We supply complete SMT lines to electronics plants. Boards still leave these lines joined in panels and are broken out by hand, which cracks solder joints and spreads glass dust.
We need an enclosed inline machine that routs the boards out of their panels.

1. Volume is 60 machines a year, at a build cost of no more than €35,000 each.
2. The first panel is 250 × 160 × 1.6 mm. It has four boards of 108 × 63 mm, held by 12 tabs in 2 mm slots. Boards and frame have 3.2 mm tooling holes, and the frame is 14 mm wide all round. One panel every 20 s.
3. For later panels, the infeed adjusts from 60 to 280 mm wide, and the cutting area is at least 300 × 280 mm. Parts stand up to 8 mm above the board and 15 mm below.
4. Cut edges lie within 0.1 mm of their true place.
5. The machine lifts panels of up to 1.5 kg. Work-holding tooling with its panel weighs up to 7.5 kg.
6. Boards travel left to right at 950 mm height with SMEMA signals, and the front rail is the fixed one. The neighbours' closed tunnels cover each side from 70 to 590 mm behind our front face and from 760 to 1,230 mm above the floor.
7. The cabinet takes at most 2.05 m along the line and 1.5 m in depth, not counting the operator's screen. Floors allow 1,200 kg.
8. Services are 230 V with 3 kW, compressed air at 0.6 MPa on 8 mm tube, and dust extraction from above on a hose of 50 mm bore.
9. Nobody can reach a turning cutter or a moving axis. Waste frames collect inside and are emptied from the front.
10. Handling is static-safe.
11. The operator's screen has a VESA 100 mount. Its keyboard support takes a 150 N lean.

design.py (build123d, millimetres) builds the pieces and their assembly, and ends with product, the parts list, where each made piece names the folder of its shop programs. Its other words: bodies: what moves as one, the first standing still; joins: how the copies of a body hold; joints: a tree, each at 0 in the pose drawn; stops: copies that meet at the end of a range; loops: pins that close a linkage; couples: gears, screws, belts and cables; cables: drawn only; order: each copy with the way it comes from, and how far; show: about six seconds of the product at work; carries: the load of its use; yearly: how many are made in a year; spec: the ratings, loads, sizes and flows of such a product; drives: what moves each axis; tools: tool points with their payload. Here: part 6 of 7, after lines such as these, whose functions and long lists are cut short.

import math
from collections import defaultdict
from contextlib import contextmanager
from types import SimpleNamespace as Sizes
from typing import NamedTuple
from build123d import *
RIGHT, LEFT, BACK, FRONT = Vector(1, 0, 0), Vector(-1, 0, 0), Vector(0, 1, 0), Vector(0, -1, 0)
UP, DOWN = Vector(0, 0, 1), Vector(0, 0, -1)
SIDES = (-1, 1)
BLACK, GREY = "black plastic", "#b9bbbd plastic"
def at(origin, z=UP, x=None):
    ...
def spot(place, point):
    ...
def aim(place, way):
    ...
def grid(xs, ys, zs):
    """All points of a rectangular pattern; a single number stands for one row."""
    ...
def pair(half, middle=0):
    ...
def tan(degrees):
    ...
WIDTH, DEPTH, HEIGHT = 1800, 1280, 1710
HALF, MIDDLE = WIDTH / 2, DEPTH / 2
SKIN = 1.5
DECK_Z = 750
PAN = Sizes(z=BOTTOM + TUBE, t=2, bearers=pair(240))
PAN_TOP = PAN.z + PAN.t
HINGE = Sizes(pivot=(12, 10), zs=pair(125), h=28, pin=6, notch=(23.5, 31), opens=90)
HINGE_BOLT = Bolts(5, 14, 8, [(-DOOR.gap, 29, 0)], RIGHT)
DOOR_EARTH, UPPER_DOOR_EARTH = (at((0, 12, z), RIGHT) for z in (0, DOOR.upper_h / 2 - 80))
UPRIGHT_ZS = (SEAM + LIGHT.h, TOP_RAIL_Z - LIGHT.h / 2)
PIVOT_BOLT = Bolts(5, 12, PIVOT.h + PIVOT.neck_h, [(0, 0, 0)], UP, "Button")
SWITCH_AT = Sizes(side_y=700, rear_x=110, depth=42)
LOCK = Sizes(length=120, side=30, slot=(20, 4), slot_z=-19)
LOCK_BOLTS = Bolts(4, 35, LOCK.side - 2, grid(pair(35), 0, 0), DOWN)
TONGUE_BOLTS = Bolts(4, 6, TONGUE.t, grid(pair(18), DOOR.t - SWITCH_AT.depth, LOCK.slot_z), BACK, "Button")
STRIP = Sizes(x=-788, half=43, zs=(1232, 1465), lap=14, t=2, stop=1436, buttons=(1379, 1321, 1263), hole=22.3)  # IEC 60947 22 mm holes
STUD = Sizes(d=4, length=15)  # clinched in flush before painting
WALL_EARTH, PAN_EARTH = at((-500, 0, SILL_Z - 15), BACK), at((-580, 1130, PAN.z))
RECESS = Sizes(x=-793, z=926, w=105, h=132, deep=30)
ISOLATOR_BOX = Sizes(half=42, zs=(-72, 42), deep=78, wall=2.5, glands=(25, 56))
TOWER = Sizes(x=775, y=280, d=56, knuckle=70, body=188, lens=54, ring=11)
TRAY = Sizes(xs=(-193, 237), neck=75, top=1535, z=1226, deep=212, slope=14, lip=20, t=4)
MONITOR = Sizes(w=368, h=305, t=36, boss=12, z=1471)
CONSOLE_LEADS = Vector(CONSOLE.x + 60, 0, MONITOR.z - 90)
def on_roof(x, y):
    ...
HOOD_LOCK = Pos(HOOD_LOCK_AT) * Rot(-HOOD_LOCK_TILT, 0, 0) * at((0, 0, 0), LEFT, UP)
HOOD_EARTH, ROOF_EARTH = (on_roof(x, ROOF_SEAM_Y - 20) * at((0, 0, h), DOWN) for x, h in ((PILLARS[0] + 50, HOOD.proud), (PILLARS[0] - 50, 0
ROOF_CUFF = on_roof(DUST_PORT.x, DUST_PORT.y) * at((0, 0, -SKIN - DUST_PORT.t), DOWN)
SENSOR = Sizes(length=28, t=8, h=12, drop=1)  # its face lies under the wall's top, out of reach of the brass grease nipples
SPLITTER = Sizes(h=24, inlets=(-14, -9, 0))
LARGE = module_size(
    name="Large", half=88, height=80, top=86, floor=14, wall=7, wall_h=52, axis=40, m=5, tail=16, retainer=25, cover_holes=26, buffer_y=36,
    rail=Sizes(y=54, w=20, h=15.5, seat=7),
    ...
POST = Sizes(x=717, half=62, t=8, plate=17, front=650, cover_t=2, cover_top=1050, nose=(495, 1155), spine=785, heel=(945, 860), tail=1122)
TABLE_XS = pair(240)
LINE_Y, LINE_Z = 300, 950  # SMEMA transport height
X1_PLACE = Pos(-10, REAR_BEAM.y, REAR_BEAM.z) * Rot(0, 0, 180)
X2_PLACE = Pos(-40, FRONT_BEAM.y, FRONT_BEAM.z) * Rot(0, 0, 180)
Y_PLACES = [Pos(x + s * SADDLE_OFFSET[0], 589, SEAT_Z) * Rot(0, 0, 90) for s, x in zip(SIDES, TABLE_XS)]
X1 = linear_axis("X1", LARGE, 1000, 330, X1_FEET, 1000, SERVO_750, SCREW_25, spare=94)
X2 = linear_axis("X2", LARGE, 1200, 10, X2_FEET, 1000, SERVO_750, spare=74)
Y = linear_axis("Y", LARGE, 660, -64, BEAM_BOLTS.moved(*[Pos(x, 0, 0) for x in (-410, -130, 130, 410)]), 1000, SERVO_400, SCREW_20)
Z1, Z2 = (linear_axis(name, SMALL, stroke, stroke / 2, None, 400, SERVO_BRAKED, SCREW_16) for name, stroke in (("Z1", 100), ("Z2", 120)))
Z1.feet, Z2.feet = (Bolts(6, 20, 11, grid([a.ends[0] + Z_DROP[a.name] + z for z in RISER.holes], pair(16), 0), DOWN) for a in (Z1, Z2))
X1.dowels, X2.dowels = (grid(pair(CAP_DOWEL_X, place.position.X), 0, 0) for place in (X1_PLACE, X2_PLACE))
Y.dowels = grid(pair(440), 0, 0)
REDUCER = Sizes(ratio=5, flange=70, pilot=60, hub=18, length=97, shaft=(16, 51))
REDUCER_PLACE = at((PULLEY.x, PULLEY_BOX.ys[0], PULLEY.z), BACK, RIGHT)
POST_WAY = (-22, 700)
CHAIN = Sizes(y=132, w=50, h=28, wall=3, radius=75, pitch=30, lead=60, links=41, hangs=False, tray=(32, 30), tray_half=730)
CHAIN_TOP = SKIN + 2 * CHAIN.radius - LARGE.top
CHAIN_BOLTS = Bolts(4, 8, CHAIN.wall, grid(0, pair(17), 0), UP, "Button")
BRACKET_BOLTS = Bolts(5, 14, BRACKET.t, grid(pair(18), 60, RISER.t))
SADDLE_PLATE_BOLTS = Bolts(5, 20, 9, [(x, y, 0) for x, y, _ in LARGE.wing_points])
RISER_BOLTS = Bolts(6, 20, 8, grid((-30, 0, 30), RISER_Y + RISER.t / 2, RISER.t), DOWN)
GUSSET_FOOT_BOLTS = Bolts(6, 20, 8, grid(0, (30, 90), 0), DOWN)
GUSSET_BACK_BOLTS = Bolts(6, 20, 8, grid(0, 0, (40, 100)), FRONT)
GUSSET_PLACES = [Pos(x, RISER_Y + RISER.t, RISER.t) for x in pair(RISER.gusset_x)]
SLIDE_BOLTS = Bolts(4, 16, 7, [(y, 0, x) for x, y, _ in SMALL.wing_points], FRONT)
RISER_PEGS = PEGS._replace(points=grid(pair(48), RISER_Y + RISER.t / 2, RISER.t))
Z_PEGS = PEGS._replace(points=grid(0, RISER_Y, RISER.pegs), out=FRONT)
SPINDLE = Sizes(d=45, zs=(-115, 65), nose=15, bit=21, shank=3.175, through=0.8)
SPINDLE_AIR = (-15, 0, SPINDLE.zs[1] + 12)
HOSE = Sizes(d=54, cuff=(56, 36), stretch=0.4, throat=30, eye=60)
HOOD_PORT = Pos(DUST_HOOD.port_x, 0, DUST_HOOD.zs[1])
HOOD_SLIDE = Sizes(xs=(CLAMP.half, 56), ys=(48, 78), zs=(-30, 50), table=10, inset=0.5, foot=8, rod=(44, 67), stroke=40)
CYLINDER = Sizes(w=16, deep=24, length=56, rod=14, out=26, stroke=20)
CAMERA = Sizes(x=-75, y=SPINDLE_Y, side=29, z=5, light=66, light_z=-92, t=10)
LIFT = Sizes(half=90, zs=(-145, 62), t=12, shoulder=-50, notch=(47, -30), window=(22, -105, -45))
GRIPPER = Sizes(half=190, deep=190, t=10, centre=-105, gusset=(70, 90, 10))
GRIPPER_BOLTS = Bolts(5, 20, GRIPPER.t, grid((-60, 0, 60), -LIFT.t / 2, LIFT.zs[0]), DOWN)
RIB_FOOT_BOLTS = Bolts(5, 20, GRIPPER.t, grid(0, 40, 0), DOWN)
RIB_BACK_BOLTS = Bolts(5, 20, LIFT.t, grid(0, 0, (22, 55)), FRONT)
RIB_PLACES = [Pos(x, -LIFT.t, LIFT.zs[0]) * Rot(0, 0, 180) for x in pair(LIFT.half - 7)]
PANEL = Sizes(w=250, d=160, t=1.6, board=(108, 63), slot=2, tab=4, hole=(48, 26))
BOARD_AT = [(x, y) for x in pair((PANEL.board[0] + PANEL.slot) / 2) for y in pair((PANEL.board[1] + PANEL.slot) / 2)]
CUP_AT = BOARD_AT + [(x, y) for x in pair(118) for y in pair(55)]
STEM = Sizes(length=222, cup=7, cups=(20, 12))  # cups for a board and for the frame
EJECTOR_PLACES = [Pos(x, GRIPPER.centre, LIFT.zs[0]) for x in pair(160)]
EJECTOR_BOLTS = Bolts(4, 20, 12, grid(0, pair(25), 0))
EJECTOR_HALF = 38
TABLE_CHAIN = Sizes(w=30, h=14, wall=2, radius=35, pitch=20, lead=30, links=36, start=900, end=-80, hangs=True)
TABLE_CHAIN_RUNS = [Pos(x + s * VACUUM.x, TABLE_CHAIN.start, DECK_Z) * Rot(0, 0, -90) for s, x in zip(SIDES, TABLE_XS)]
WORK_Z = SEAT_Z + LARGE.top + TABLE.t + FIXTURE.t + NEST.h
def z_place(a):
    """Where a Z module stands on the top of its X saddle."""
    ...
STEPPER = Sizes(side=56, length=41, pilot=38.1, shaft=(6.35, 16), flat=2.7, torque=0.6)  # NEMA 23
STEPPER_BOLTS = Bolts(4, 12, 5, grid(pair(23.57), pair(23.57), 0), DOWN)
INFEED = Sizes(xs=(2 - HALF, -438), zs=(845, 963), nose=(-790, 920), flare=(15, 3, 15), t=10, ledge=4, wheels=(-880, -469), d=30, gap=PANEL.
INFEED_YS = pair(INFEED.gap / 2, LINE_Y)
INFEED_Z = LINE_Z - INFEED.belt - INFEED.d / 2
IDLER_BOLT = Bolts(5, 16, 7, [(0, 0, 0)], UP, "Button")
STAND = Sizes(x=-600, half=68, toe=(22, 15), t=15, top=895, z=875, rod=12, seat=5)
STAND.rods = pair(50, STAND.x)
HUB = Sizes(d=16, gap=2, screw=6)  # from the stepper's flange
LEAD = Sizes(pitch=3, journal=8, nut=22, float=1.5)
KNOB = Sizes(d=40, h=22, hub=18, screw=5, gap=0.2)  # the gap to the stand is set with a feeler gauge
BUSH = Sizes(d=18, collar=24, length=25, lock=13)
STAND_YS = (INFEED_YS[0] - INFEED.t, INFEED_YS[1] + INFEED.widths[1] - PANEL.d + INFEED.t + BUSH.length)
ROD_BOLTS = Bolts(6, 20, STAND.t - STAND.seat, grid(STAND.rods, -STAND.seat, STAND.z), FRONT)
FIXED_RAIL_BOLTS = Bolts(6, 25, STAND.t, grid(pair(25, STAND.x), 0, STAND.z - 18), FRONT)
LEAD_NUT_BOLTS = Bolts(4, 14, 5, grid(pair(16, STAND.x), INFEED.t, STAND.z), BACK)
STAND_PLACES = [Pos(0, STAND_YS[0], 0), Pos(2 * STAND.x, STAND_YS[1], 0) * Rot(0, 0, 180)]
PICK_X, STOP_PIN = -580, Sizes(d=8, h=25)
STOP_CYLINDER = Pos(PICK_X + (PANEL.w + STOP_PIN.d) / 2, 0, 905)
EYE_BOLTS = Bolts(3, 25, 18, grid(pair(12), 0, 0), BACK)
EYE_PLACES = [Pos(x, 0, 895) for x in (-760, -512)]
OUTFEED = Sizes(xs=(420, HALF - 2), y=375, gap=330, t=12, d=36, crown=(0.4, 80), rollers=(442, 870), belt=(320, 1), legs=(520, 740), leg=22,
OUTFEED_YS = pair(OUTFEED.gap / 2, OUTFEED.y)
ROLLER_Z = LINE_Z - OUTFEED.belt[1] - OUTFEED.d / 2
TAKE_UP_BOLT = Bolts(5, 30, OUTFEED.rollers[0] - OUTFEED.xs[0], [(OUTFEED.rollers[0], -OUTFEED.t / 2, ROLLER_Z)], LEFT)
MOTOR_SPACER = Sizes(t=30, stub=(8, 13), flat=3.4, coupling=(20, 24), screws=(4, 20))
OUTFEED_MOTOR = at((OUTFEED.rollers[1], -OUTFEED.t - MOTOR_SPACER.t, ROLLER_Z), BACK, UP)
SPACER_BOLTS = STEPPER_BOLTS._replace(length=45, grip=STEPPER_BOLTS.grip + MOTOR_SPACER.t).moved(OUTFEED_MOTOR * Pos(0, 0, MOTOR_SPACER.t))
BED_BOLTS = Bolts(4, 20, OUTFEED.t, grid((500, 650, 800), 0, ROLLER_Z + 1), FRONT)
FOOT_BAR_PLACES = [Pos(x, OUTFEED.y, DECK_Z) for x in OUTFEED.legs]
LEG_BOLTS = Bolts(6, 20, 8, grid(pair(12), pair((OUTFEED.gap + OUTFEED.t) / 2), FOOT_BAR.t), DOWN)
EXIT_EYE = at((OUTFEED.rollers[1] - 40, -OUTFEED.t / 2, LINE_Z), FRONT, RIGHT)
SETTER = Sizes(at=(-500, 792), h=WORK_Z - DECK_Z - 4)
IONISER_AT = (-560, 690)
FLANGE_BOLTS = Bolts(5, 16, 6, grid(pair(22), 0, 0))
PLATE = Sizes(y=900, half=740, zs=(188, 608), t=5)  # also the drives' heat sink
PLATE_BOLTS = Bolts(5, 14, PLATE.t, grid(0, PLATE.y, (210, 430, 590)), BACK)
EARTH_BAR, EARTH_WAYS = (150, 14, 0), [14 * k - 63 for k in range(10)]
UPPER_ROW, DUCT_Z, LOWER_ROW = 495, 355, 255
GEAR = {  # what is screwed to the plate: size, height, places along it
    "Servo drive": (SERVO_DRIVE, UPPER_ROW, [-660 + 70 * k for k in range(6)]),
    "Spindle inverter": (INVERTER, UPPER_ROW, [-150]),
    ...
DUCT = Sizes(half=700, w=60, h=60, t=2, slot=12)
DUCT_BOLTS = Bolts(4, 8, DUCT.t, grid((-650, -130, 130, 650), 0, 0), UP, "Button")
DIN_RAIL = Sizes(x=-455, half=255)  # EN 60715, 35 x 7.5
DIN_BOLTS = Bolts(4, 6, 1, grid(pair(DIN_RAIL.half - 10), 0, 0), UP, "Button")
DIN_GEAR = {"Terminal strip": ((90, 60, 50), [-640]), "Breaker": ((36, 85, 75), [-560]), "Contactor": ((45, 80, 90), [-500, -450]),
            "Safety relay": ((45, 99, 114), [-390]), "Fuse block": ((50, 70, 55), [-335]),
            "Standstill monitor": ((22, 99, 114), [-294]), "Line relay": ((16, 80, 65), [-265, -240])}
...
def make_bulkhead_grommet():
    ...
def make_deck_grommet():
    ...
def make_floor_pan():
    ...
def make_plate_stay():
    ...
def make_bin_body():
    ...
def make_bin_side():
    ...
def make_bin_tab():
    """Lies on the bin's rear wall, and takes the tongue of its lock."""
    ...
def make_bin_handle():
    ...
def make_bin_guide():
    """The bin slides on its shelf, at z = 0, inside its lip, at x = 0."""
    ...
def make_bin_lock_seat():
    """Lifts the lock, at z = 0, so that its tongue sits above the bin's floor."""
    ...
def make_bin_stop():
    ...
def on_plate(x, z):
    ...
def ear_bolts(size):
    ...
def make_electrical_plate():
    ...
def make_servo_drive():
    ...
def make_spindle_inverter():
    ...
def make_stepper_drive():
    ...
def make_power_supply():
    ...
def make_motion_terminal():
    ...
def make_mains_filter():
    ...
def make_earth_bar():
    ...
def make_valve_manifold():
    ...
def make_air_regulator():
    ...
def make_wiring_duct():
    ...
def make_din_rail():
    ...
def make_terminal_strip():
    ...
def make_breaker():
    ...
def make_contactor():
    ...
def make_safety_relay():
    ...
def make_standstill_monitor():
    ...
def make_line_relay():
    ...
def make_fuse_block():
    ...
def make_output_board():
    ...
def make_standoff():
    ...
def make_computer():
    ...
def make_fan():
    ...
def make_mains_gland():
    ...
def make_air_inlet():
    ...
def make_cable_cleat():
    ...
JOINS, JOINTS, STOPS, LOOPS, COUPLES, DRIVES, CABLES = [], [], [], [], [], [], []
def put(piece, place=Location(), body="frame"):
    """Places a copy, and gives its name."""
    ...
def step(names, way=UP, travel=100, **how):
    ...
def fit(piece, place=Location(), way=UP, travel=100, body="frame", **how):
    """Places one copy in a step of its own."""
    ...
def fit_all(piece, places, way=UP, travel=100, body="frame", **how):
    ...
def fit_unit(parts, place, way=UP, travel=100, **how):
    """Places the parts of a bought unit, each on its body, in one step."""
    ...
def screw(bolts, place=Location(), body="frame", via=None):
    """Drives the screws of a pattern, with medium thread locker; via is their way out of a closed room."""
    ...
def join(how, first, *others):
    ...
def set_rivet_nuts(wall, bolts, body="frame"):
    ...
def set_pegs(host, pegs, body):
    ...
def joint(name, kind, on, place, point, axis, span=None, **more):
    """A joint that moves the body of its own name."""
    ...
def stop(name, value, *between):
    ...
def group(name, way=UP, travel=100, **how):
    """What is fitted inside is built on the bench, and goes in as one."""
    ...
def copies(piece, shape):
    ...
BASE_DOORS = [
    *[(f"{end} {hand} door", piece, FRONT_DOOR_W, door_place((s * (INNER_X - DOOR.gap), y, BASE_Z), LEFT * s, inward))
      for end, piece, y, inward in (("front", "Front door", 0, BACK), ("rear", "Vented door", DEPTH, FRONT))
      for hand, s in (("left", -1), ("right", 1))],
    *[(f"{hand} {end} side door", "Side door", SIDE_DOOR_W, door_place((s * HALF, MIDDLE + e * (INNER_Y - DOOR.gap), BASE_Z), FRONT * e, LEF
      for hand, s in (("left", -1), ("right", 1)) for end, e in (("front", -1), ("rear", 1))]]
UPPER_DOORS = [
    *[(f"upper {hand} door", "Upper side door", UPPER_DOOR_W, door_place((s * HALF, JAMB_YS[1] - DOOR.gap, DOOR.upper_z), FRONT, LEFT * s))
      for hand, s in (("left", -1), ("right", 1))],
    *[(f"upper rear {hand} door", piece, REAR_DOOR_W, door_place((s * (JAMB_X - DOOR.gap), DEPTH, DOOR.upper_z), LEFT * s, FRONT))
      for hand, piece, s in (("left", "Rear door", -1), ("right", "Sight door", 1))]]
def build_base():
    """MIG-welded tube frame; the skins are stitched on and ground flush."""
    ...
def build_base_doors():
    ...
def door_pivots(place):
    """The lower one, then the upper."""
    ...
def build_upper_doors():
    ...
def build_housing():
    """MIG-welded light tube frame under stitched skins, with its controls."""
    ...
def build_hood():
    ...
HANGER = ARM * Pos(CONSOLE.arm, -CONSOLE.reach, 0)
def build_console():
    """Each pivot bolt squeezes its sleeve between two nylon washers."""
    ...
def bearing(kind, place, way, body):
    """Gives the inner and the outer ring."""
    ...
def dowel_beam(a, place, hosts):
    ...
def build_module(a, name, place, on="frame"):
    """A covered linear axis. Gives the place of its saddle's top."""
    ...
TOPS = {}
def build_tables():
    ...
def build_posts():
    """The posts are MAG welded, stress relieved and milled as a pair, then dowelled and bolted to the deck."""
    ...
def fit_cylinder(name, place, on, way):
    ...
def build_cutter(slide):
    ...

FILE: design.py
def build_gripper(slide):
    ribs = [slide * p for p in RIB_PLACES]
    with group("gripper", FRONT):
        fit("Lift plate", slide, body="Z2")
        fit_all("Gripper gusset", ribs, FRONT, body="Z2")
        screw(RIB_BACK_BOLTS.moved(*ribs), body="Z2")
        fit("Gripper plate", slide, DOWN, body="Z2")
        screw(GRIPPER_BOLTS, slide, "Z2")
        screw(RIB_FOOT_BOLTS.moved(*ribs), body="Z2")
        fit_all("Ejector", [slide * p for p in EJECTOR_PLACES], body="Z2")
        screw(EJECTOR_BOLTS.moved(*EJECTOR_PLACES), slide, "Z2")
        TOPS["cups"] = slide * Pos(0, GRIPPER.centre, LIFT.zs[0] - GRIPPER.t)
        for p in CUP_AT:
            fit_unit({"Cup stem": "Z2", "Board cup" if p in BOARD_AT else "Frame cup": "Z2"}, TOPS["cups"] * Pos(*p), DOWN, 30)
    screw(SLIDE_BOLTS, slide, "Z2")


def build_bridge(x_axis, z_axis, place, tooling):
    """An X module on the posts, its drag chain, and the head that it carries."""
    name, tray = x_axis.name, Pos(0, place.position.Y, place.position.Z)
    caps = [f"{hand} {'rear' if x_axis is X1 else 'front'} cap-1" for hand in ("Right", "Left")]
    dowel_beam(x_axis, place, caps)
    top = TOPS[name] = build_module(x_axis, name, place)
    run, bend = tray * Pos(CHAIN_START, CHAIN.y, SKIN), top * Pos(0, CHAIN.y, CHAIN_TOP)
    fit("Chain tray", tray)
    sleeve = fit("Tray grommet", tray * Pos(-POST.x - POST_WAY[0], CHAIN.y, SKIN))
    join("snap", sleeve, caps[1])
    for side in SIDES:
        screw(tray_bolts(side), tray)
    with group(f"{name} head"):
        set_pegs(fit("Saddle plate", top, body=name), RISER_PEGS.moved(top), name)
        set_pegs(fit("Riser", top, body=name), Z_PEGS.moved(top), name)
        screw(RISER_BOLTS, top, name)
        fit_all("Riser gusset", [top * p for p in GUSSET_PLACES], body=name)
        screw(GUSSET_FOOT_BOLTS.moved(*GUSSET_PLACES), top, name)
        screw(GUSSET_BACK_BOLTS.moved(*GUSSET_PLACES), top, name)
        with group(f"{z_axis.name} module", FRONT):
            slide = TOPS[z_axis.name] = build_module(z_axis, z_axis.name, top * z_place(z_axis), name)
        screw(z_axis.feet, top * z_place(z_axis), name)
        tooling(slide)
        fit("Chain bracket", top, body=name)
        screw(BRACKET_BOLTS, top, name)
    screw(SADDLE_PLATE_BOLTS, top, name)
    step([put("Chain run", run), put("Chain bend", bend, name)], path=[[0, 0, 40], [0, 100, 0]])
    screw(CHAIN_BOLTS, bend, name)
    screw(CHAIN_BOLTS._replace(length=10), run * Pos(10, 0, 0))
    fit_all("Nut M4", [run * Pos(10, 0, -SKIN) * at(p, DOWN) for p in CHAIN_BOLTS.points], DOWN, 20)


def out_of_port(side):
    return [("z", LINE_Z + 60), ("y", LINE_Y), ("x", side * (HALF + 200))]


def stepper_axis(name, motor, place, on):
    joint(name, "hinge", on, Pos(place.position), (0, 0, 0), BACK)
    DRIVES.append({"joint": name, "by": motor, "rated": STEPPER.torque / 2, "peak": STEPPER.torque, "speed": 950})


def fit_stepper(name, place, on):
    """The pulley is set on the shaft's flat, and goes through the pilot bore with the motor."""
    with group(f"{name} drive", aim(place, DOWN), 40):
        motor = fit_unit({"Stepper": on, "Stepper rotor": name}, place)
        driver = fit("Edge pulley", place, aim(place, UP), 30, name)
        fit("Set screw M4x5", place * at((STEPPER.flat + 5, 0, HUB.screw), RIGHT), aim(place, RIGHT), 20, name)
    screw(STEPPER_BOLTS, place, on)
    stepper_axis(name, motor, place, on)
    return driver


def build_infeed():
    fixed, moving = (Pos(0, y, 0) for y in INFEED_YS)
    rods = [at((x, STAND_YS[0] - STAND.seat, STAND.z), BACK) for x in STAND.rods]
    lead = at((STAND.x, STAND_YS[0], STAND.z), BACK, UP)
    span = [w - PANEL.d for w in INFEED.widths]

    def belt_set(name, y, inward, on):
        motor, idler = at((INFEED.wheels[1], y - inward.Y * INFEED.t, INFEED_Z), inward, UP), at((INFEED.wheels[0], y, INFEED_Z), inward)
        driver = fit_stepper(name, motor, on)
        wheel, _ = fit_unit({"Edge idler": f"{name} idler", "Edge idler hub": on}, idler, inward, 20)
        screw(IDLER_BOLT, idler, on)
        belt = fit("Edge belt", Pos(0, y + 2.25 * inward.Y, 0), body=on, in_place="wound")  # it is stretched over the wheels
        joint(f"{name} idler", "hinge", on, Pos(idler.position), (0, 0, 0), BACK)
        COUPLES.append({"follows": f"{name} idler", "drive": name, "between": [wheel, driver], "belt": belt})

    with group("infeed", path=[[0, 0, 45], [0, -35, 0], [-600, 0, 0]]):
        fit("Conveyor stand", STAND_PLACES[0])
        fit("Fixed rail", fixed, BACK)
        screw(FIXED_RAIL_BOLTS, STAND_PLACES[0])
        belt_set("front belt", INFEED_YS[0], BACK, "frame")
        fit_cylinder("board stop", fixed * STOP_CYLINDER, "frame", BACK)
        fit("Stop pin", fixed * STOP_CYLINDER * Pos(0, CYLINDER.rod, CYLINDER.out), body="board stop")
        fit_all("Board sensor", [fixed * p for p in EYE_PLACES], BACK)
        screw(EYE_BOLTS.moved(*EYE_PLACES), fixed)
        guides = fit_all("Guide rod", rods, BACK)
        screw(ROD_BOLTS, STAND_PLACES[0])
        shaft = fit("Width screw", lead, BACK, body="width knob")
        collar = join("clamp", fit("Stop collar", at((STAND.rods[0], INFEED_YS[1] + span[0], STAND.z), FRONT), BACK, 350), guides[0])
        with group("moving rail", BACK, 260):
            plate = fit("Moving rail", moving, body="width")
            seats = [moving * at((x, INFEED.t, STAND.z), FRONT, UP) for x in STAND.rods]
            bushes = fit_all("Guide bush", seats, BACK, body="width")
            join("press", plate, *bushes)
            lead_nut = fit("Width nut", moving, BACK, body="width")
            screw(LEAD_NUT_BOLTS, moving, "width")
            belt_set("rear belt", INFEED_YS[1], FRONT, "width")
        locks = fit_all("Thumbscrew", [bush * at((STAND.rod / 2 + 20, 0, -BUSH.lock), RIGHT) for bush in seats], body="width")
        far = fit("Conveyor stand", STAND_PLACES[1], BACK)
        screw(ROD_BOLTS, STAND_PLACES[1])
        knob = lead * Pos(0, 0, -STAND.t - KNOB.gap) * Rot(180, 0, 0)
        fit("Width knob", knob, FRONT, body="width knob")
        fit("Set screw M4x5", knob * at((8.5, 0, KNOB.screw), RIGHT), UP, 40, "width knob")
    screw(CONVEYOR_FEET[0], via=out_of_port(-1))
    joint("width", "slide", "frame", moving, (STAND.rods[0], INFEED.t, STAND.z), BACK, span, holds_by=[locks[0], guides[0]])
    joint("width knob", "hinge", "frame", lead, (0, 0, 0), UP, sorted(-v * 360 / LEAD.pitch for v in span))
    COUPLES.append({"follows": "width", "drive": "width knob", "ratio": -LEAD.pitch / 360, "between": [lead_nut, shaft], "unit": True})
    stop("width", span[0], bushes[0], collar)
    stop("width", span[1], bushes[0], far)


def build_outfeed():
    front, rear = (Pos(0, y, 0) for y in OUTFEED_YS)
    idle, driven = (at((x, OUTFEED.y, ROLLER_Z), BACK, way) for x, way in zip(OUTFEED.rollers, (RIGHT, UP)))
    far, near, flange = Pos(0, 0, OUTFEED.gap / 2), at((0, 0, -OUTFEED.gap / 2), DOWN), front * OUTFEED_MOTOR
    with group("outfeed", path=[[0, 0, 45], [0, -20, 0], [600, 0, 0]]):
        fit("Outfeed front side", front)
        with group("belt bed", BACK):
            bed = fit("Belt bed", front)
            set_rivet_nuts(bed, BED_BOLTS.moved(front))
            set_rivet_nuts(bed, BED_BOLTS._replace(out=BACK).moved(rear))
        screw(BED_BOLTS, front)
        with group("drive roller", BACK):
            driver = fit("Drive roller", driven, body="outfeed")
            join("press", driver, *[bearing("Roller", driven * end, way, ("frame", "outfeed"))[0] for end, way in ((near, FRONT), (far, BACK))])
        idler, _ = fit_unit({"Idle roller": "outfeed idler", "Idle axle": "frame"}, idle, BACK)
        belt = fit("Outfeed belt", Pos(0, OUTFEED.y, 0), BACK, 370)
        fit("Outfeed rear side", rear, BACK)
        screw(BED_BOLTS._replace(out=BACK), rear)
        screw(TAKE_UP_BOLT.moved(front, rear * Pos(0, OUTFEED.t, 0)))
        hub = flange * Pos(0, 0, 4.5)
        fit("Roller coupling", hub, FRONT, body="outfeed")
        shaft_screw, stub_screw = (hub * at((flat + 5, 0, z), RIGHT) for flat, z in zip((STEPPER.flat, MOTOR_SPACER.flat), MOTOR_SPACER.screws))
        fit("Set screw M4x5", stub_screw, UP, 20, "outfeed")
        fit("Motor spacer", front, FRONT)
        motor = fit_unit({"Stepper": "frame", "Stepper rotor": "outfeed"}, flange, FRONT)
        screw(SPACER_BOLTS, front)
        fit("Set screw M4x5", shaft_screw, UP, 40, "outfeed")
        fit_all("Foot bar", FOOT_BAR_PLACES, DOWN)
        screw(LEG_BOLTS.moved(*FOOT_BAR_PLACES))
        eye = rear * Pos(0, OUTFEED.t, 0) * EXIT_EYE
        fit("Board sensor", eye)
        screw(EYE_BOLTS, eye)
    screw(CONVEYOR_FEET[1], via=out_of_port(1))
    stepper_axis("outfeed", motor, flange, "frame")
    joint("outfeed idler", "hinge", "frame", idle, (0, 0, 0), UP)
    COUPLES.append({"follows": "outfeed idler", "drive": "outfeed", "between": [idler, driver], "belt": belt})


def build_line_sockets():
    for side, place in zip(SIDES, SOCKET_PLACES):
        with group(f"line socket {side}", path=[[0, 0, 45], [200 * side, 0, 0]]):
            fit("Socket bracket", place)
            fit("Line socket", place, RIGHT * side)
            screw(SOCKET_BOLTS, place)
        screw(SOCKET_FEET, place, via=out_of_port(side))


def build_electrics():
    with group("electrical plate", path=[[0, 20, 0], [1750, 0, 0]]):
        plate, board = fit("Electrical plate"), on_plate(BOARD.x, UPPER_ROW) * Pos(0, 0, BOARD.standoff - PLATE.t)
        join("press", plate, *fit_all("Standoff", [board * Pos(x, y, -BOARD.standoff) for x, y, _ in BOARD_BOLTS.points], FRONT, 20))
        for piece, place, bolts in (("Output board", board, BOARD_BOLTS), ("Wiring duct", on_plate(0, DUCT_Z), DUCT_BOLTS), ("DIN rail", on_plate(DIN_RAIL.x, LOWER_ROW), DIN_BOLTS)):
            fit(piece, place, BACK)
            screw(bolts, place)
        for piece, (_, xs) in DIN_GEAR.items():
            for x in xs:
                join("clamp", fit(piece, on_plate(x, LOWER_ROW), RIGHT, 2 * DIN_RAIL.half + 30), "DIN rail-1")  # each clips on and off from the front
        for piece, (size, z, xs) in GEAR.items():
            fit_all(piece, [on_plate(x, z) for x in xs], BACK)
            screw(ear_bolts(size).moved(*[on_plate(x, z) for x in xs]))
    screw(PLATE_BOLTS.moved(*[Pos(x, 0, 0) for x in PAN.bearers]))
    fit("Computer", Pos(*COMPUTER.at, PAN_TOP))
    fit_all("Fan", [Pos(p) for p in FAN.places])
    fit("Bin lock", BIN_LOCK, path=[[0, 0, 20], [0, -700, 0]])
    screw(LOCK_BOLTS, BIN_LOCK)
    fit_all("Cable cleat", CLEAT_PLACES)
    for bolts in PAN_BOLTS:
        screw(bolts)
    for x, z in BULKHEAD.ways:
        join("snap", fit("Bulkhead grommet", at((x, BULKHEAD.y, z), FRONT), FRONT, 20), "Bulkhead-1")
    for piece, places in INLETS.items():
        fit_all(piece, [at((*p, PAN.z), DOWN) for p in places], DOWN, 40)
        fit_all("Nut M20", [Pos(*p, PAN_TOP) for p in places])


def build_bin():
    """Pushed home, it shuts the chute's outlet with a gap of 6."""
    with group("scrap bin", FRONT, 600):
        body = fit("Bin body", BIN_PLACE)
        join("weld", body, *[fit("Bin side", BIN_PLACE * Pos(s * (BIN.w + SKIN) / 2, 0, 0), RIGHT * s) for s in SIDES])
        join("weld", body, fit("Bin tab", BIN_LOCK, BACK, 30))
        fit("Bin handle", BIN_PLACE, FRONT)
        screw(BIN_HANDLE_BOLTS, BIN_PLACE)
        fit("Bin tongue", BIN_LOCK, BACK, 30)
        screw(TONGUE_BOLTS, BIN_LOCK)
    join("rests", body, "Bin guide-1", "Bin guide-2")


def build_deck():
    deck = fit("Deck")
    screw(DECK_BOLTS)
    fit("Earth washer", Pos(DECK_EARTH.points[0]))
    screw(DECK_EARTH)
    for ring_name in fit_all("Deck grommet", [Pos(*p, DECK_Z) for p in GROMMETS.values()]):
        join("snap", ring_name, deck)
    for piece, place in (("Bit setter", Pos(*SETTER.at, DECK_Z)), ("Ioniser", Pos(*IONISER_AT, DECK_Z))):
        fit(piece, place)
        screw(FLANGE_BOLTS, place)


# ---------------------------------------------------------------- Cables and air tubes
POWER, ENCODER, SIGNAL, MAINS = (7, "#d9731a rubber"), (6, "#2f7d43 rubber"), (5, "#85888a rubber"), (10, "black rubber")
WIRE, DATA, AIR, EARTH = (3, "black rubber"), (5, "black rubber"), (6, "#2a66c9 plastic"), (4, "#b5c334 plastic")
BUS = (6, "black rubber")  # two cores of 2.5 mm2
LANES = [Vector(8.5 * side * x, 8.5 * y, 4 * side) for side in SIDES for x, y in ((0.5, -1.5), (1.5, -0.5), (-1.5, 0.5), (-0.5, 1.5))]  # places in a bundle
LANES += [Vector(4.25 * x, -4.25 * side * x, 12 * side) for side in SIDES for x in SIDES] + [Vector()]  # and for thin leads in its core


class Lead:
    """A cable's way, corner by corner; each corner is rounded to over three diameters."""

    def __init__(self, start, lane=None, body="frame"):
        self.corners, self.body = [(body, Vector(start))], body
        self.lane = Vector() if lane is None else LANES[lane]

    def to(self, point):
        if (Vector(point) - self.corners[-1][1]).length > 0.01:
            self.corners.append((self.body, Vector(point)))
        return self

    def go(self, x=None, y=None, z=None):
        """One straight leg, in the bundle's lane."""
        return self.to([old if new is None else new + off for old, new, off in zip(self.corners[-1][1], (x, y, z), self.lane)])

    def on(self, body):
        self.body = body
        return self

    def reach(self, point, *order):
        """Leaves the bundle, and takes the point's coordinates in this order."""
        self.lane = Vector()
        for axes in order:
            self.go(**{axis: tuple(point)["xyz".index(axis)] for axis in axes})
        return self

    def turn_back(self, start, way, across):
        """Half a circle that leaves start along way, and ends at start + across."""
        half, grow = across / 2, 1 / math.cos(math.radians(15))
        for angle in map(math.radians, range(15, 180, 30)):
            self.to(Vector(start) + half + (way * half.length * math.sin(angle) - half * math.cos(angle)) * grow)
        return self

    def lay(self, kind):
        bodies, points = zip(*self.corners)
        ways = [(b - a).normalized() for a, b in zip(points, points[1:])]
        through = [(bodies[0], points[0], ways[0])]
        for body, point, before, after in zip(bodies[1:], points[1:], ways, ways[1:]):
            setback = 3.2 * kind[0] * tan(before.get_angle(after) / 2)
            through += [(body, point - before * setback, before), (body, point + after * setback, after)][:1 + (setback > 0.5)]
        through.append((bodies[-1], points[-1], ways[-1]))
        CABLES.append({"d": kind[0], "finish": kind[1], "through": [[body, list(p), list(way)] for body, p, way in through]})


def plug(piece, number, height, across=0):
    """A point on the plugs of a unit on the electrical plate."""
    size, z, xs = GEAR[piece]
    return spot(on_plate(xs[number], z), (across, height, size[2] + 10))


def terminal(piece, number=0, across=0, height=0):
    return spot(on_plate(DIN_GEAR[piece][1][number], LOWER_ROW), (across, height, DIN_GEAR[piece][0][2]))


def board_terminal(k):
    """0 is the supply, 1 to 14 are the outputs, 15 is the control plug."""
    return spot(on_plate(BOARD.x, UPPER_ROW), (*BOARD_TERMINALS[k], BOARD.standoff - PLATE.t + BOARD.t + BOARD.plug))


def through_duct(a, b, kind, lane):
    over = PLATE.y + DUCT.h + 20
    Lead(a, lane).to((a.X, max(a.Y + 25, over), a.Z)).go(z=DUCT_Z).go(y=PLATE.y + 26).reach((b.X, max(b.Y + 45, over), b.Z), "x", "y", "z").to(b).lay(kind)


def up_through(start, hole, lane, z):
    """From the plate, under the deck and up through one of its holes."""
    if hole[1] > AISLE_Y:
        return Lead(start, lane).to((start.X, AISLE_Y - 40, start.Z)).go(x=hole[0], y=hole[1], z=LOFT_Z).go(z=z)
    return Lead(start, lane).go(y=AISLE_Y).go(z=LOFT_Z).go(x=hole[0], y=max(hole[1], PLATE.y + 40)).go(y=hole[1]).go(z=z)


def motor_sockets(motor, place):
    """Power, then encoder."""
    return [spot(place, (motor.flange / 2 + 12, 0, z - motor.length)) for z in (40, 12)]


def sensor_leads(a, place, body="frame"):
    """Takes each of an axis's three sensors to its own core in the splitter, and gives the splitter's outlet."""
    outlet, splitter = Vector(SENSOR.length / 2, -SENSOR.t / 2, 0), place * a.splitter
    for sensor, drop in zip(a.sensors, SPLITTER.inlets):
        lead = Lead(spot(place * sensor, outlet), body=body)
        for bend in [(5, 0, 0), (8 - 2 * drop, 0, drop)] * bool(drop):
            lead.to(spot(place * sensor, outlet + bend))
        lead.to(spot(splitter, (-outlet.X, outlet.Y, drop))).lay(WIRE)
    return spot(splitter, outlet)


def screw_motor(a, place):
    return motor_sockets(a.motor, place * Pos(a.zone, 0, 0) * motor_place(a.size))


def drive_plugs(number):
    return zip((plug("Servo drive", number, -60), plug("Servo drive", number, 20)), (POWER, ENCODER))


def inputs(k):
    return plug("Motion terminal", 0, 37 * (k // 10), 7 * (k % 10) - 32)


def axis_inputs(name):
    """The five-pole plug of an axis: 24 V, 0 V, lower limit, home, upper limit."""
    return plug("Motion terminal", 0, -37, 12 * ("Y1", "Y2", "X1", "X2", "Z1", "Z2").index(name) - 30)


def valve(k):
    """The manifold's ports: 0 to 3 for the two cylinders, 4 to 7 for the ejectors, 8 the supply."""
    return plug("Valve manifold", 0, -15, 32 - 8 * k)


def wire_supply():
    gland, hole, stud = INLETS["Mains gland"][0], GROMMETS["mains"], spot(PAN_EARTH, (0, 0, STUD.length))
    strip = [terminal("Terminal strip", 0, across) for across in (0, 30, -30, -15)]
    Lead((gland[0], DEPTH + 150, 20)).go(y=gland[1]).reach(strip[0], "z", "y").lay(MAINS)
    for start, x, y in zip((strip[1], terminal("Breaker")), pair(MAINS_RUN.apart / 2), ISOLATOR_BOX.glands[::-1]):
        lead = Lead(start).go(y=1040 + x).go(x=MAINS_RUN.x + x, z=MAINS_RUN.z).go(y=hole[1] + 90 + x).go(x=hole[0] + x, y=hole[1])
        lead.go(z=787 + x / 3).reach((RECESS.x, RECESS.deep + y, RECESS.z - 30), "xy", "z").lay(MAINS)
    Lead(strip[2]).reach(stud, "y", "x", "z").lay(EARTH)
    up_through(strip[3], GROMMETS["mains"], 4, 790).reach(spot(WALL_EARTH, (0, 0, STUD.length)), "x", "z", "y").lay(EARTH)
    up_through(terminal("Terminal strip", 0, 15), GROMMETS["tables"], 7, 795).reach(Vector(DECK_EARTH.points[0]) + UP * 4, "xy", "z").lay(EARTH)

    earthed = [terminal("Terminal strip", 0, -30, 14), *[plug("Servo drive", k, -20, -7) for k in range(6)],
               plug("Spindle inverter", 0, 0, -12), plug("Mains filter", 0, -17, -10), plug("Power supply", 0, 0, -8)]
    for k, (unit, way) in enumerate(zip(earthed, EARTH_WAYS[::-1])):
        through_duct(unit, plug("Earth bar", 0, 0, way), EARTH, k)

    def mains_filter(height, across=0):
        return plug("Mains filter", 0, height, across)

    fuses = [terminal("Fuse block", 0, 8 * k - 20, -12) for k in range(6)]
    relay = [terminal("Safety relay", 0, across, 12) for across in (-15, -5, 5)]
    links = [(terminal("Breaker", 0, 0, 14), mains_filter(-17), BUS), (mains_filter(17, -8), terminal("Contactor", 0, -12), BUS),
             (terminal("Contactor", 0, 12), terminal("Contactor", 1, -12), BUS), (terminal("Contactor", 1, 12), plug("Servo drive", 5, -20), BUS),
             (mains_filter(17, 8), plug("Power supply", 0, 0), BUS), (plug("Power supply", 0, -57), terminal("Fuse block", 0, 0, 12), BUS),
             (fuses[1], board_terminal(0), WIRE), (fuses[2], inputs(16), WIRE), (fuses[0], relay[0], WIRE),
             (board_terminal(15) + RIGHT * 15, terminal("Safety relay", 0, 15, 12), WIRE),
             (fuses[3], terminal("Contactor", 1, -8, -14), WIRE), (terminal("Contactor", 1, 8, -14), plug("Stepper drive", 0, -37), WIRE),
             *[(relay[k + 1], terminal("Contactor", k, 0, 14), WIRE) for k in (0, 1)], *[(plug("Air regulator", k, 27, -9), inputs(2 + k), WIRE) for k in (0, 1)],
             (terminal("Safety relay", 0, 15), plug("Servo drive", 0, 70, 8), WIRE), (terminal("Safety relay", 0, 5), inputs(12), SIGNAL),
             (terminal("Safety relay", 0, -15), terminal("Standstill monitor", 0, 5, 12), SIGNAL), (terminal("Standstill monitor", 0, -5, 12), plug("Spindle inverter", 0, -47, 12), BUS),
             *[(board_terminal(13 + k), terminal("Line relay", k, 0, 12), WIRE) for k in (0, 1)]]
    for k, (a, b, kind) in enumerate(links):
        through_duct(a, b, kind, k % len(LANES))
    mains_bus = [plug("Servo drive", k, -20, 7) for k in range(6)] + [plug("Spindle inverter", 0, 0)]
    control_bus = [plug("Servo drive", k, 60) for k in range(6)] + [plug("Spindle inverter", 0, 47), *[plug("Stepper drive", k, 37) for k in range(3)], inputs(19)]
    torque_off = [plug("Servo drive", k, 70, 8) for k in range(6)] + [plug("Spindle inverter", 0, 58, 10)]
    for bus, kind in ((mains_bus, BUS), (control_bus, SIGNAL), (torque_off, WIRE), ([plug("Stepper drive", k, -37, 5) for k in range(3)], WIRE), ([board_terminal(15), inputs(18)], SIGNAL),
                      *[([board_terminal(k + 3), plug("Valve manifold", 0, 15, 25 - 10 * k)], WIRE) for k in range(6)],
                      ([plug("Air regulator", 0, 0, 5), valve(8)], AIR), ([plug("Air regulator", 0, 0, -5), plug("Air regulator", 1, -27)], AIR)):
        for a, b in zip(bus, bus[1:]):
            Lead(a).go(y=max(a.Y, b.Y) + (22 if abs(a.X - b.X) < 300 else 70)).reach(b, "xz", "y").lay(kind)
    Lead((*INLETS["Air inlet"][0], PAN.z - 15)).reach(plug("Air regulator", 0, -27), "z", "y").lay((8, AIR[1]))
    ends = [(fuses[4], computer_port(-12), DATA), (inputs(17), computer_port(12), (8, SIGNAL[1])),
            *[(fuses[5] + UP * math.copysign(2, x), (x + 55, y + 40, z + FAN.t), WIRE) for x, y, z in FAN.places]]
    for k, (start, end, kind) in enumerate(ends):
        Lead(start, k).go(y=AISLE_Y).go(z=LOFT_Z).go(y=820).reach(end, *("xzy" if k < 2 else "xyz")).lay(kind)


def computer_port(across):
    return Vector(COMPUTER.at[0] + across, COMPUTER.at[1] + COMPUTER.size[1] / 2, COMPUTER_PORT_Z)


def wire_axes():
    for k, place in enumerate(Y_PLACES):
        for n, ((start, kind), socket) in enumerate(zip(drive_plugs(4 + k), screw_motor(Y, place))):
            up_through(start, GROMMETS["tables"], 4 * k + n, 860).reach(socket + LEFT * 45, "xy", "z").to(socket).lay(kind)
        up_through(axis_inputs(f"Y{k + 1}"), GROMMETS["tables"], 4 * k + 2, 860).reach(sensor_leads(Y, place), "x", "z", "y").lay(SIGNAL)
    hole = GROMMETS["motors"]
    for n, ((start, kind), socket) in enumerate(zip(drive_plugs(2), screw_motor(X1, X1_PLACE))):
        up_through(start, hole, n, 790).go(x=-790).reach(socket + FRONT * 45, "xy", "z").to(socket).lay(kind)
    belt_motor = motor_sockets(X2.motor, X2_PLACE * Pos(X2.zone, 0, 0) * REDUCER_PLACE * Pos(0, 0, -REDUCER.length) * Rot(0, 0, 180))
    for n, ((start, kind), socket) in enumerate(zip(drive_plugs(3), belt_motor)):
        up_through(start, hole, 4 + n, 820).go(x=-805).go(y=900).go(z=1100).go(x=-690).reach(socket, "z", "y", "x").lay(kind)
    up_through(axis_inputs("X2"), hole, 6, 820).go(x=-805).go(y=900).go(z=1100).go(x=-742).go(z=1225).go(y=750).reach(sensor_leads(X2, X2_PLACE), "yz", "x").lay(SIGNAL)
    up_through(axis_inputs("X1"), hole, 3, 900).reach(sensor_leads(X1, X1_PLACE), "y", "z", "x").lay(SIGNAL)
    for k, (lane, (x, y), half) in enumerate(((4, SETTER.at, 13), (0, IONISER_AT, 14))):
        up_through(inputs(k), GROMMETS["Y1"], lane, 776).go(y=930).reach((x, y + half + 40, 0), "xy").go(y=y + half).lay(SIGNAL)


def wire_tables():
    """The air tube and the vacuum switch's lead of each table stand in a service loop, and run through its chain."""
    c = TABLE_CHAIN
    for k, (side, name, run) in enumerate(zip(SIDES, ("Y1", "Y2"), TABLE_CHAIN_RUNS)):
        hole, middle, z = GROMMETS[name], TOPS[name].position.Y, DECK_Z + c.h / 2
        for start, kind, way, loop in ((valve(6 + k), (AIR[0], BLACK), -side, 62), (inputs(6 + k), DATA, side, 50)):
            lane, x = 2 if way > 0 else 6, run.position.X + 3 * way
            lead = up_through(start, hole, lane, 780).turn_back(Vector(*hole, 825) + LANES[lane], UP, RIGHT * way * loop)
            lead.reach((x, c.start + 45 - 6 * way * side, z), "z", "y", "x").go(y=c.start).on(name)
            lead.turn_back((x, middle + c.end - c.lead, z), FRONT, UP * 2 * c.radius).go(y=middle - EJECTOR_HALF).lay(kind)


def through_chain(start, name, lane):
    """Up inside the left post (X2) or behind it (X1), along the tray and round the chain's bend to the head."""
    top, way_x = TOPS[name].position, -POST.x - POST_WAY[0]
    y, z = top.Y + CHAIN.y, top.Z - LARGE.top + SKIN + CHAIN.h / 2
    if start.Y < PLATE.y:
        lead = Lead(start, lane).go(y=700).go(z=LOFT_Z).go(*GROMMETS["chain"]).go(z=800)
    else:
        lead = up_through(start, GROMMETS["chain"] if name == "X1" else (way_x, y), lane, 800)
    lead.go(y=y, z=920).go(z=z).go(x=CHAIN_START).on(name)
    lead.turn_back(Vector(top.X + CHAIN.lead, y + lead.lane.Y, z + lead.lane.Z), RIGHT, UP * 2 * (CHAIN.radius - lead.lane.Z))
    return lead.go(x=top.X - 105)

def wire_heads():
    for k, (x_name, a) in enumerate((("X1", Z1), ("X2", Z2))):
        top, place = TOPS[x_name].position, TOPS[x_name] * z_place(a)
        ends = screw_motor(a, place)
        for lane, ((start, kind), socket) in enumerate(zip([*drive_plugs(k), (board_terminal(k + 1), WIRE)], [*ends, ends[0] + Vector(0, 6, -6)])):
            through_chain(start, x_name, lane).reach(socket, "z", "y", "x").lay(kind)
        through_chain(axis_inputs(a.name), x_name, 3).go(z=top.Z + 215).reach(sensor_leads(a, place, x_name), "x", "y", "z").lay(SIGNAL)

    def to_slide(start, x_name, z_name, lane, end, kind, aside=Vector()):
        """Arches from the head's side down to the Z slide, with slack for its stroke; the cutter's arch passes under the dust hose."""
        top, (ahead, arch) = TOPS[x_name].position, (185, 205) if x_name == "X1" else (150, 270)
        lead = through_chain(start, x_name, lane).go(z=top.Z + 140).go(y=top.Y - ahead)
        lead.go(z=top.Z + arch).on(z_name).reach(end + aside, "xy", "z").to(end).lay(kind)

    to_slide(plug("Spindle inverter", 0, -47), "X1", "Z1", 4, spot(TOPS["spindle"], (0, 0, SPINDLE.zs[1] + 22)), POWER)
    to_slide(plug("Air regulator", 1, 0), "X1", "Z1", 12, spot(TOPS["spindle"], SPINDLE_AIR), (4, AIR[1]))
    to_slide(computer_port(0), "X1", "Z1", 5, spot(TOPS["Z1"], (CAMERA.x, CAMERA.y, CAMERA.z + 21)), DATA)
    light = spot(TOPS["Z1"], (CAMERA.x, CAMERA.y - CAMERA.light / 2, CAMERA.light_z - 8))
    Lead(spot(TOPS["Z1"], (CAMERA.x, CAMERA.y - CAMERA.side / 2, CAMERA.z)), body="Z1").go(y=light.Y - 12).reach(light, "z", "y").lay(WIRE)
    for k, s in enumerate(SIDES):
        to_slide(valve(k), "X1", "Z1", 6 + k, spot(TOPS["spindle"], (HOOD_SLIDE.xs[1], HOOD_SLIDE.rod[1], HOOD_SLIDE.zs[k] - 12 * s)), (4, AIR[1]), RIGHT * (34 - 4 * s))
        ejector = TOPS["Z2"] * EJECTOR_PLACES[k] * Pos(0, 0, EJECTOR_BOLTS.grip)
        to_slide(valve(4 + k), "X2", "Z2", 4 + k, spot(ejector, (10, 30, 0)), AIR)
        to_slide(inputs(4 + k), "X2", "Z2", 6 + k, spot(ejector, (-10, 30, 0)), WIRE)
        for n, p in enumerate(CUP_AT[4 * k:4 * k + 4]):
            stem = spot(TOPS["cups"], (*p, GRIPPER.t + 8))
            Lead(spot(ejector, (8 * s, 9 * n - 14, 0)), body="Z2").go(z=stem.Z + 20 + 6 * k).reach(stem, *("xyz" if k else ("xy", "z"))).lay((4, BLACK))


def hang_dust_hose():
    """An antistatic stretch hose of bore 50, 500 long at rest and 1500 at most. The head draws it out to between 520 and 920,
    so it never hangs slack over the moving parts; the holder takes its pull."""
    mouth = (0, 0, HOSE.cuff[1])
    CABLES.append({"d": HOSE.d, "finish": "#8a8478 plastic", "through": [
        ["frame", list(spot(ROOF_CUFF, mouth)), list(aim(ROOF_CUFF, UP))], *[["Z1", list(TOPS["hose"].position + UP * z), list(DOWN)] for z in (10, -10)],
        ["dust hood", list(spot(TOPS["spindle"] * HOOD_PORT, mouth)), list(DOWN)]]})


def wire_line():
    hole, face = GROMMETS["infeed"], INFEED.t + STEPPER.length
    x, (front, rear) = INFEED.wheels[1], INFEED_YS
    up_through(plug("Stepper drive", 0, 0), hole, 0, INFEED_Z).reach((x, front - face, INFEED_Z), "xz", "y").lay(DATA)
    up_through(plug("Stepper drive", 1, 0), hole, 1, 780).go(x=x).go(y=rear - 60).on("width").reach((x, rear + face - 10, INFEED_Z - STEPPER.side / 2), "xy", "z").lay(DATA)
    for lane, place in enumerate(EYE_PLACES, 2):
        up_through(inputs(6 + lane), hole, lane, 790).reach(spot(place, (0, front + 9, -5.5)), "x", "y", "z").lay(WIRE)
    for lane, across in ((4, -4), (5, 4)):
        up_through(valve(lane - 2), hole, lane, 800).reach(spot(STOP_CYLINDER, (across, front + CYLINDER.rod, -CYLINDER.length)), "x", "y", "z").lay((4, AIR[1]))
    hole = GROMMETS["outfeed"]
    up_through(plug("Stepper drive", 2, 0), hole, 3, 865).reach((OUTFEED.rollers[1], OUTFEED_YS[0] + OUTFEED_MOTOR.position.Y - 30, ROLLER_Z - STEPPER.side / 2), "xy", "z").lay(DATA)
    eye = spot(Pos(0, OUTFEED_YS[1] + OUTFEED.t, 0) * EXIT_EYE, (-16, 9, 0))
    up_through(inputs(10), hole, 2, 775).go(y=eye.Y + 30).reach(eye, "z", "y", "x").lay(WIRE)
    for k, (place, name) in enumerate(zip(SOCKET_PLACES, ("infeed", "outfeed"))):
        for lane, start, pin in ((8, inputs(13 + k), 4), (9, terminal("Line relay", k, 0, -12), -4)):
            end = spot(place, (-16, 0, SOCKET.z + pin))
            up_through(start, GROMMETS[name], lane, 780).reach(end + aim(place, LEFT) * 30, "z", "xy").to(end).lay(WIRE)


def earth_doors():
    """A strap from each door's stud to a screw of its hinge in the frame, and one from the hood to the roof."""
    for name, _, _, place in BASE_DOORS:
        head = spot(place * Pos(0, 0, HINGE.zs[1]), Vector(HINGE_BOLT.points[0]) + RIGHT * (HINGE_BOLT.grip + HINGE_BOLT.m))
        tip, away = spot(place * DOOR_EARTH, (0, 0, STUD.length)), aim(place, RIGHT) * 25
        Lead(tip, body=name).to(tip + away).on("frame").to(head + away).to(head).lay(EARTH)
    for name, _, _, place in UPPER_DOORS:
        tip, way = spot(place * UPPER_DOOR_EARTH, (0, 0, STUD.length)), aim(place, UP)
        head, turn = spot(door_pivots(place)[way.Z > 0], (0, 0, PIVOT_BOLT.grip + 2)), tip + aim(place, RIGHT) * 30
        Lead(tip, body=name).to(turn).to(turn + way * 30).on("frame").to(head - way * 20).to(head).lay(EARTH)
    on_hood, on_wall = (spot(stud, (0, 0, STUD.length)) for stud in (HOOD_EARTH, ROOF_EARTH))
    Lead(on_hood, body="hood").go(z=on_wall.Z - 25).on("frame").reach(on_wall, "xy", "z").lay(EARTH)


def wire_housing():
    hole = GROMMETS["infeed"]
    relay = [terminal("Safety relay", 0, across, -10) for across in (-15, -5, 5)]
    up_through(relay[0], hole, 6, 830).go(y=80).go(x=-720).reach((STRIP.x, SKIN + 45, STRIP.stop), "z", "x", "y").lay(SIGNAL)
    up_through(relay[1], hole, 7, 820).go(y=80).reach(spot(HOOD_LOCK, (-50, LOCK.side / 2, -LOCK.side / 2)), "z", "x", "y").lay(SIGNAL)
    buttons = [Vector(STRIP.x, SKIN + 36, z) for z in STRIP.buttons]
    for start, lane, button in ((inputs(11), 3, buttons[1]), (terminal("Safety relay", 0, -5), 7, buttons[2])):
        up_through(start, GROMMETS["mains"], lane, 860).go(y=60).go(x=-705).reach(button + DOWN * 4, "z", "x", "y").lay(SIGNAL)
    Lead(buttons[0] + DOWN * 4).go(y=buttons[0].Y + 15).reach(buttons[1] + UP * 4, "z", "y").lay(WIRE)
    z, x, y = UPRIGHT_ZS[1] - 12, HALF - SWITCH_AT.depth, DEPTH - SWITCH_AT.depth
    inner, outer = pair(LOCK.length / 2, SWITCH_AT.rear_x)
    up_through(relay[2], GROMMETS["tables"], 3, 900).reach((inner, y, z - 8), "y", "z", "x").lay(SIGNAL)
    Lead((-inner, y, z)).go(x=inner).lay(SIGNAL)
    for s in SIDES:
        Lead((s * outer, y, z)).go(x=s * x).go(y=SWITCH_AT.side_y + LOCK.length / 2).lay(SIGNAL)
    hole, tower = GROMMETS["outfeed"], spot(on_roof(TOWER.x, TOWER.y), (0, 0, -16))
    lead = Lead(terminal("Safety relay", 0, 15, -10), 12).go(y=AISLE_Y).go(z=LOFT_Z).go(x=hole[0], y=PLATE.y + 40).go(y=BULKHEAD.y - 25)
    lead.reach(spot(BIN_LOCK, (-LOCK.length / 2, 0, -LOCK.side / 2)), "zy", "x").lay(SIGNAL)
    for output, lane, core in zip(range(9, 13), (0, 1, 6, 7), grid(pair(3), pair(3), 0)):
        up_through(board_terminal(output), hole, lane, 800).go(y=90).go(z=1500).reach(tower + Vector(core), "xy", "z").lay(WIRE)
    keyboard = HANGER * Pos(0, 0, TRAY.z) * Rot(TRAY.slope, 0, 0)
    for s, lane in zip(SIDES, (4, 5)):
        wall = CONSOLE_LEADS + Vector(4 * s, -18, 0)
        lead = Lead(computer_port(50 + 10 * s), lane).go(y=578).go(z=560).go(x=hole[0]).go(y=hole[1]).go(z=830).go(y=90).reach(wall, "z", "x", "y").on("console")
        if s < 0:
            lead.to(spot(HANGER, (-100, 18, MONITOR.z - 70))).to(spot(HANGER, (-100, -TRAY.t - MONITOR.boss, MONITOR.z - 70))).lay(DATA)
        else:
            lead.to(spot(HANGER, (-88, 5, MONITOR.z - 90))).to(spot(keyboard, (-88, 0, 8))).to(spot(keyboard, (-88, 175 - TRAY.deep, 8))).lay(WIRE)


build_base()
build_electrics()
build_bin()
build_base_doors()
build_deck()
build_tables()
build_posts()
build_bridge(X1, Z1, X1_PLACE, build_cutter)
build_bridge(X2, Z2, X2_PLACE, build_gripper)
build_housing()
build_infeed()
build_outfeed()
build_line_sockets()
build_upper_doors()
build_console()
build_hood()
wire_supply()
wire_axes()
wire_tables()
wire_heads()
wire_line()
wire_housing()
earth_doors()
hang_dust_hose()


def cut_at(table, x=0, y=0):
    """Brings a point of a table's panel under the bit."""
    bit, name = TOPS["spindle"].position, f"Y{table}"
    return {"X1": bit.X - TABLE_XS[table - 1] - x, name: bit.Y - TOPS[name].position.Y - y}


def carry_to(x):
    return {"X2": TOPS["cups"].position.X - x}


BIT_TIP, CUP_LIPS = spot(TOPS["spindle"], (0, 0, SPINDLE.zs[0] - SPINDLE.nose - SPINDLE.bit)), spot(TOPS["cups"], (0, 0, -STEM.length))
PLUNGE, PICK, LOADING = WORK_Z - SPINDLE.through - BIT_TIP.Z, LINE_Z + PANEL.t - CUP_LIPS.Z, LINE_Y - TOPS["Y1"].position.Y
LAY_DOWN, SLOT_Y = WORK_Z + PANEL.t - CUP_LIPS.Z, PANEL.board[1] + PANEL.slot
# One table is cut while the other is loaded; then they change places. Gripper plate and nests are the tooling for this one panel.
CYCLE = [
    (0.9, {**cut_at(1, 0, -SLOT_Y), **carry_to(PICK_X), "Y2": LOADING, "front belt": 720, "rear belt": 720}),
    (0.5, {"Z1": PLUNGE, "Z2": PICK, "board stop": CYLINDER.stroke}),
    (0.7, {**cut_at(1), "Z2": 0}),
    (1.1, {**cut_at(1, 0, SLOT_Y), **carry_to(TABLE_XS[1]), "board stop": 0}),
    (0.5, {**cut_at(1, 24, SLOT_Y), "Z2": LAY_DOWN}),
    (0.5, {"Z1": 0, "Z2": 0, "dust hood": HOOD_SLIDE.stroke}),
    (0.8, {**cut_at(2), **carry_to(TABLE_XS[0]), "Y1": LOADING}),
    (0.5, {"Z1": PLUNGE, "Z2": LAY_DOWN, "dust hood": 0}),
    (0.5, {"Z1": 0, "Z2": 0}),
    (1.0, {**carry_to(OUTFEED.rollers[0] + PANEL.board[0] + PANEL.slot), "Y1": cut_at(1)["Y1"]}),
    (0.3, {"Z2": PICK}),
    (0.3, {"Z2": 0}),
    (0.8, {**carry_to(0), "outfeed": 720})]  # the frame falls into the chute while both tables stand back

if __name__ == "__main__":
    assembly = Compound(children=[
        *copies("Foot plate", make_foot_plate()),  # Foot plate
        *copies("Corner post", make_corner_post()),  # Corner post
        *copies("Bottom rail", make_bottom_rail()),  # Bottom rail
        *copies("End rail", make_end_rail()),  # End rail
        *copies("Floor bearer", make_floor_bearer()),  # Floor bearer
        *copies("Floor pan", make_floor_pan()),  # Floor pan
        *copies("Earth stud", make_stud()),  # Earth stud
        *copies("Locking nut M4", make_locking_nut_m4()),  # Locking nut M4
        *copies("Rivet nut M4", make_rivet_nut(4)),  # Rivet nut M4
        *copies("Centre post", make_centre_post()),  # Centre post
        *copies("Top rail", make_top_rail()),  # Top rail
        *copies("Plate stay", make_plate_stay()),  # Plate stay
        *copies("Bulkhead", make_bulkhead()),  # Bulkhead
        *copies("Deck bearer", make_deck_bearer()),  # Deck bearer
        *copies("Chute slope", make_chute_slope()),  # Chute slope
        *copies("Chute roof", make_chute_roof()),  # Chute roof
        *copies("Chute side", make_chute_side()),  # Chute side
        *copies("Bin stop", make_bin_stop()),  # Bin stop
        *copies("Bin guide", make_bin_guide()),  # Bin guide
        *copies("Bin lock seat", make_bin_lock_seat()),  # Bin lock seat
        *copies("Rivet nut M5", make_rivet_nut(5)),  # Rivet nut M5
        *copies("Deck pad", make_deck_pad()),  # Deck pad
        *copies("Rivet nut M8", make_rivet_nut(8)),  # Rivet nut M8
        *copies("Keeper", make_keeper()),  # Keeper
        *copies("Long skin", make_long_skin()),  # Long skin
        *copies("End skin", make_end_skin()),  # End skin
        *copies("Levelling foot", make_levelling_foot()),  # Levelling foot
        *copies("Foot nut", make_foot_nut()),  # Foot nut
        *copies("Electrical plate", make_electrical_plate()),  # Electrical plate
        *copies("Standoff", make_standoff()),  # Standoff
        *copies("Output board", make_output_board()),  # Output board
        *copies("Wiring duct", make_wiring_duct()),  # Wiring duct
        *copies("DIN rail", make_din_rail()),  # DIN rail
        *copies("Terminal strip", make_terminal_strip()),  # Terminal strip
        *copies("Breaker", make_breaker()),  # Breaker
        *copies("Contactor", make_contactor()),  # Contactor
        *copies("Safety relay", make_safety_relay()),  # Safety relay
        *copies("Fuse block", make_fuse_block()),  # Fuse block
        *copies("Standstill monitor", make_standstill_monitor()),  # Standstill monitor
        *copies("Line relay", make_line_relay()),  # Line relay
        *copies("Servo drive", make_servo_drive()),  # Servo drive
        *copies("Spindle inverter", make_spindle_inverter()),  # Spindle inverter
        *copies("Stepper drive", make_stepper_drive()),  # Stepper drive
        *copies("Power supply", make_power_supply()),  # Power supply
        *copies("Motion terminal", make_motion_terminal()),  # Motion terminal
        *copies("Mains filter", make_mains_filter()),  # Mains filter
        *copies("Earth bar", make_earth_bar()),  # Earth bar
        *copies("Valve manifold", make_valve_manifold()),  # Valve manifold
        *copies("Air regulator", make_air_regulator()),  # Air regulator
        *copies("Computer", make_computer()),  # Computer
        *copies("Fan", make_fan()),  # Fan
        *copies("Bin lock", make_guard_lock()),  # Bin lock
        *copies("Cable cleat", make_cable_cleat()),  # Cable cleat
        *copies("Bulkhead grommet", make_bulkhead_grommet()),  # Bulkhead grommet
        *copies("Mains gland", make_mains_gland()),  # Mains gland
        *copies("Nut M20", make_nut_m20()),  # Nut M20
        *copies("Air inlet", make_air_inlet()),  # Air inlet
        *copies("Bin body", make_bin_body()),  # Bin body
        *copies("Bin side", make_bin_side()),  # Bin side
        *copies("Bin tab", make_bin_tab()),  # Bin tab
        *copies("Bin handle", make_bin_handle()),  # Bin handle
        *copies("Bin tongue", make_door_tongue()),  # Bin tongue
        *copies("Front door", make_front_door()),  # Front door
        *copies("Hinge block", make_hinge_block()),  # Hinge block
        *copies("Hinge pin", make_hinge_pin()),  # Hinge pin
        *copies("Latch body", make_latch_body()),  # Latch body
        *copies("Latch handle", make_latch_handle()),  # Latch handle
        *copies("Latch nut", make_latch_nut()),  # Latch nut
        *copies("Latch cam", make_latch_cam()),  # Latch cam
        *copies("Vented door", make_vented_door()),  # Vented door
        *copies("Side door", make_side_door()),  # Side door
        *copies("Latch key", make_latch_key()),  # Latch key
        *copies("Deck", make_deck()),  # Deck
        *copies("Earth washer", make_earth_washer()),  # Earth washer
        *copies("Deck grommet", make_deck_grommet()),  # Deck grommet
        *copies("Bit setter", make_bit_setter()),  # Bit setter
        *copies("Ioniser", make_ioniser()),  # Ioniser
        *copies("Dowel 8x24", make_dowel()),  # Dowel 8x24
        *copies("Y beam", make_y_beam()),  # Y beam
        *copies("Y rail", make_y_rail()),  # Y rail
        *copies("Large guide block", make_large_guide_block()),  # Large guide block
        *copies("Y ball screw", make_y_ball_screw()),  # Y ball screw
        *copies("Y ball nut", make_y_ball_nut()),  # Y ball nut
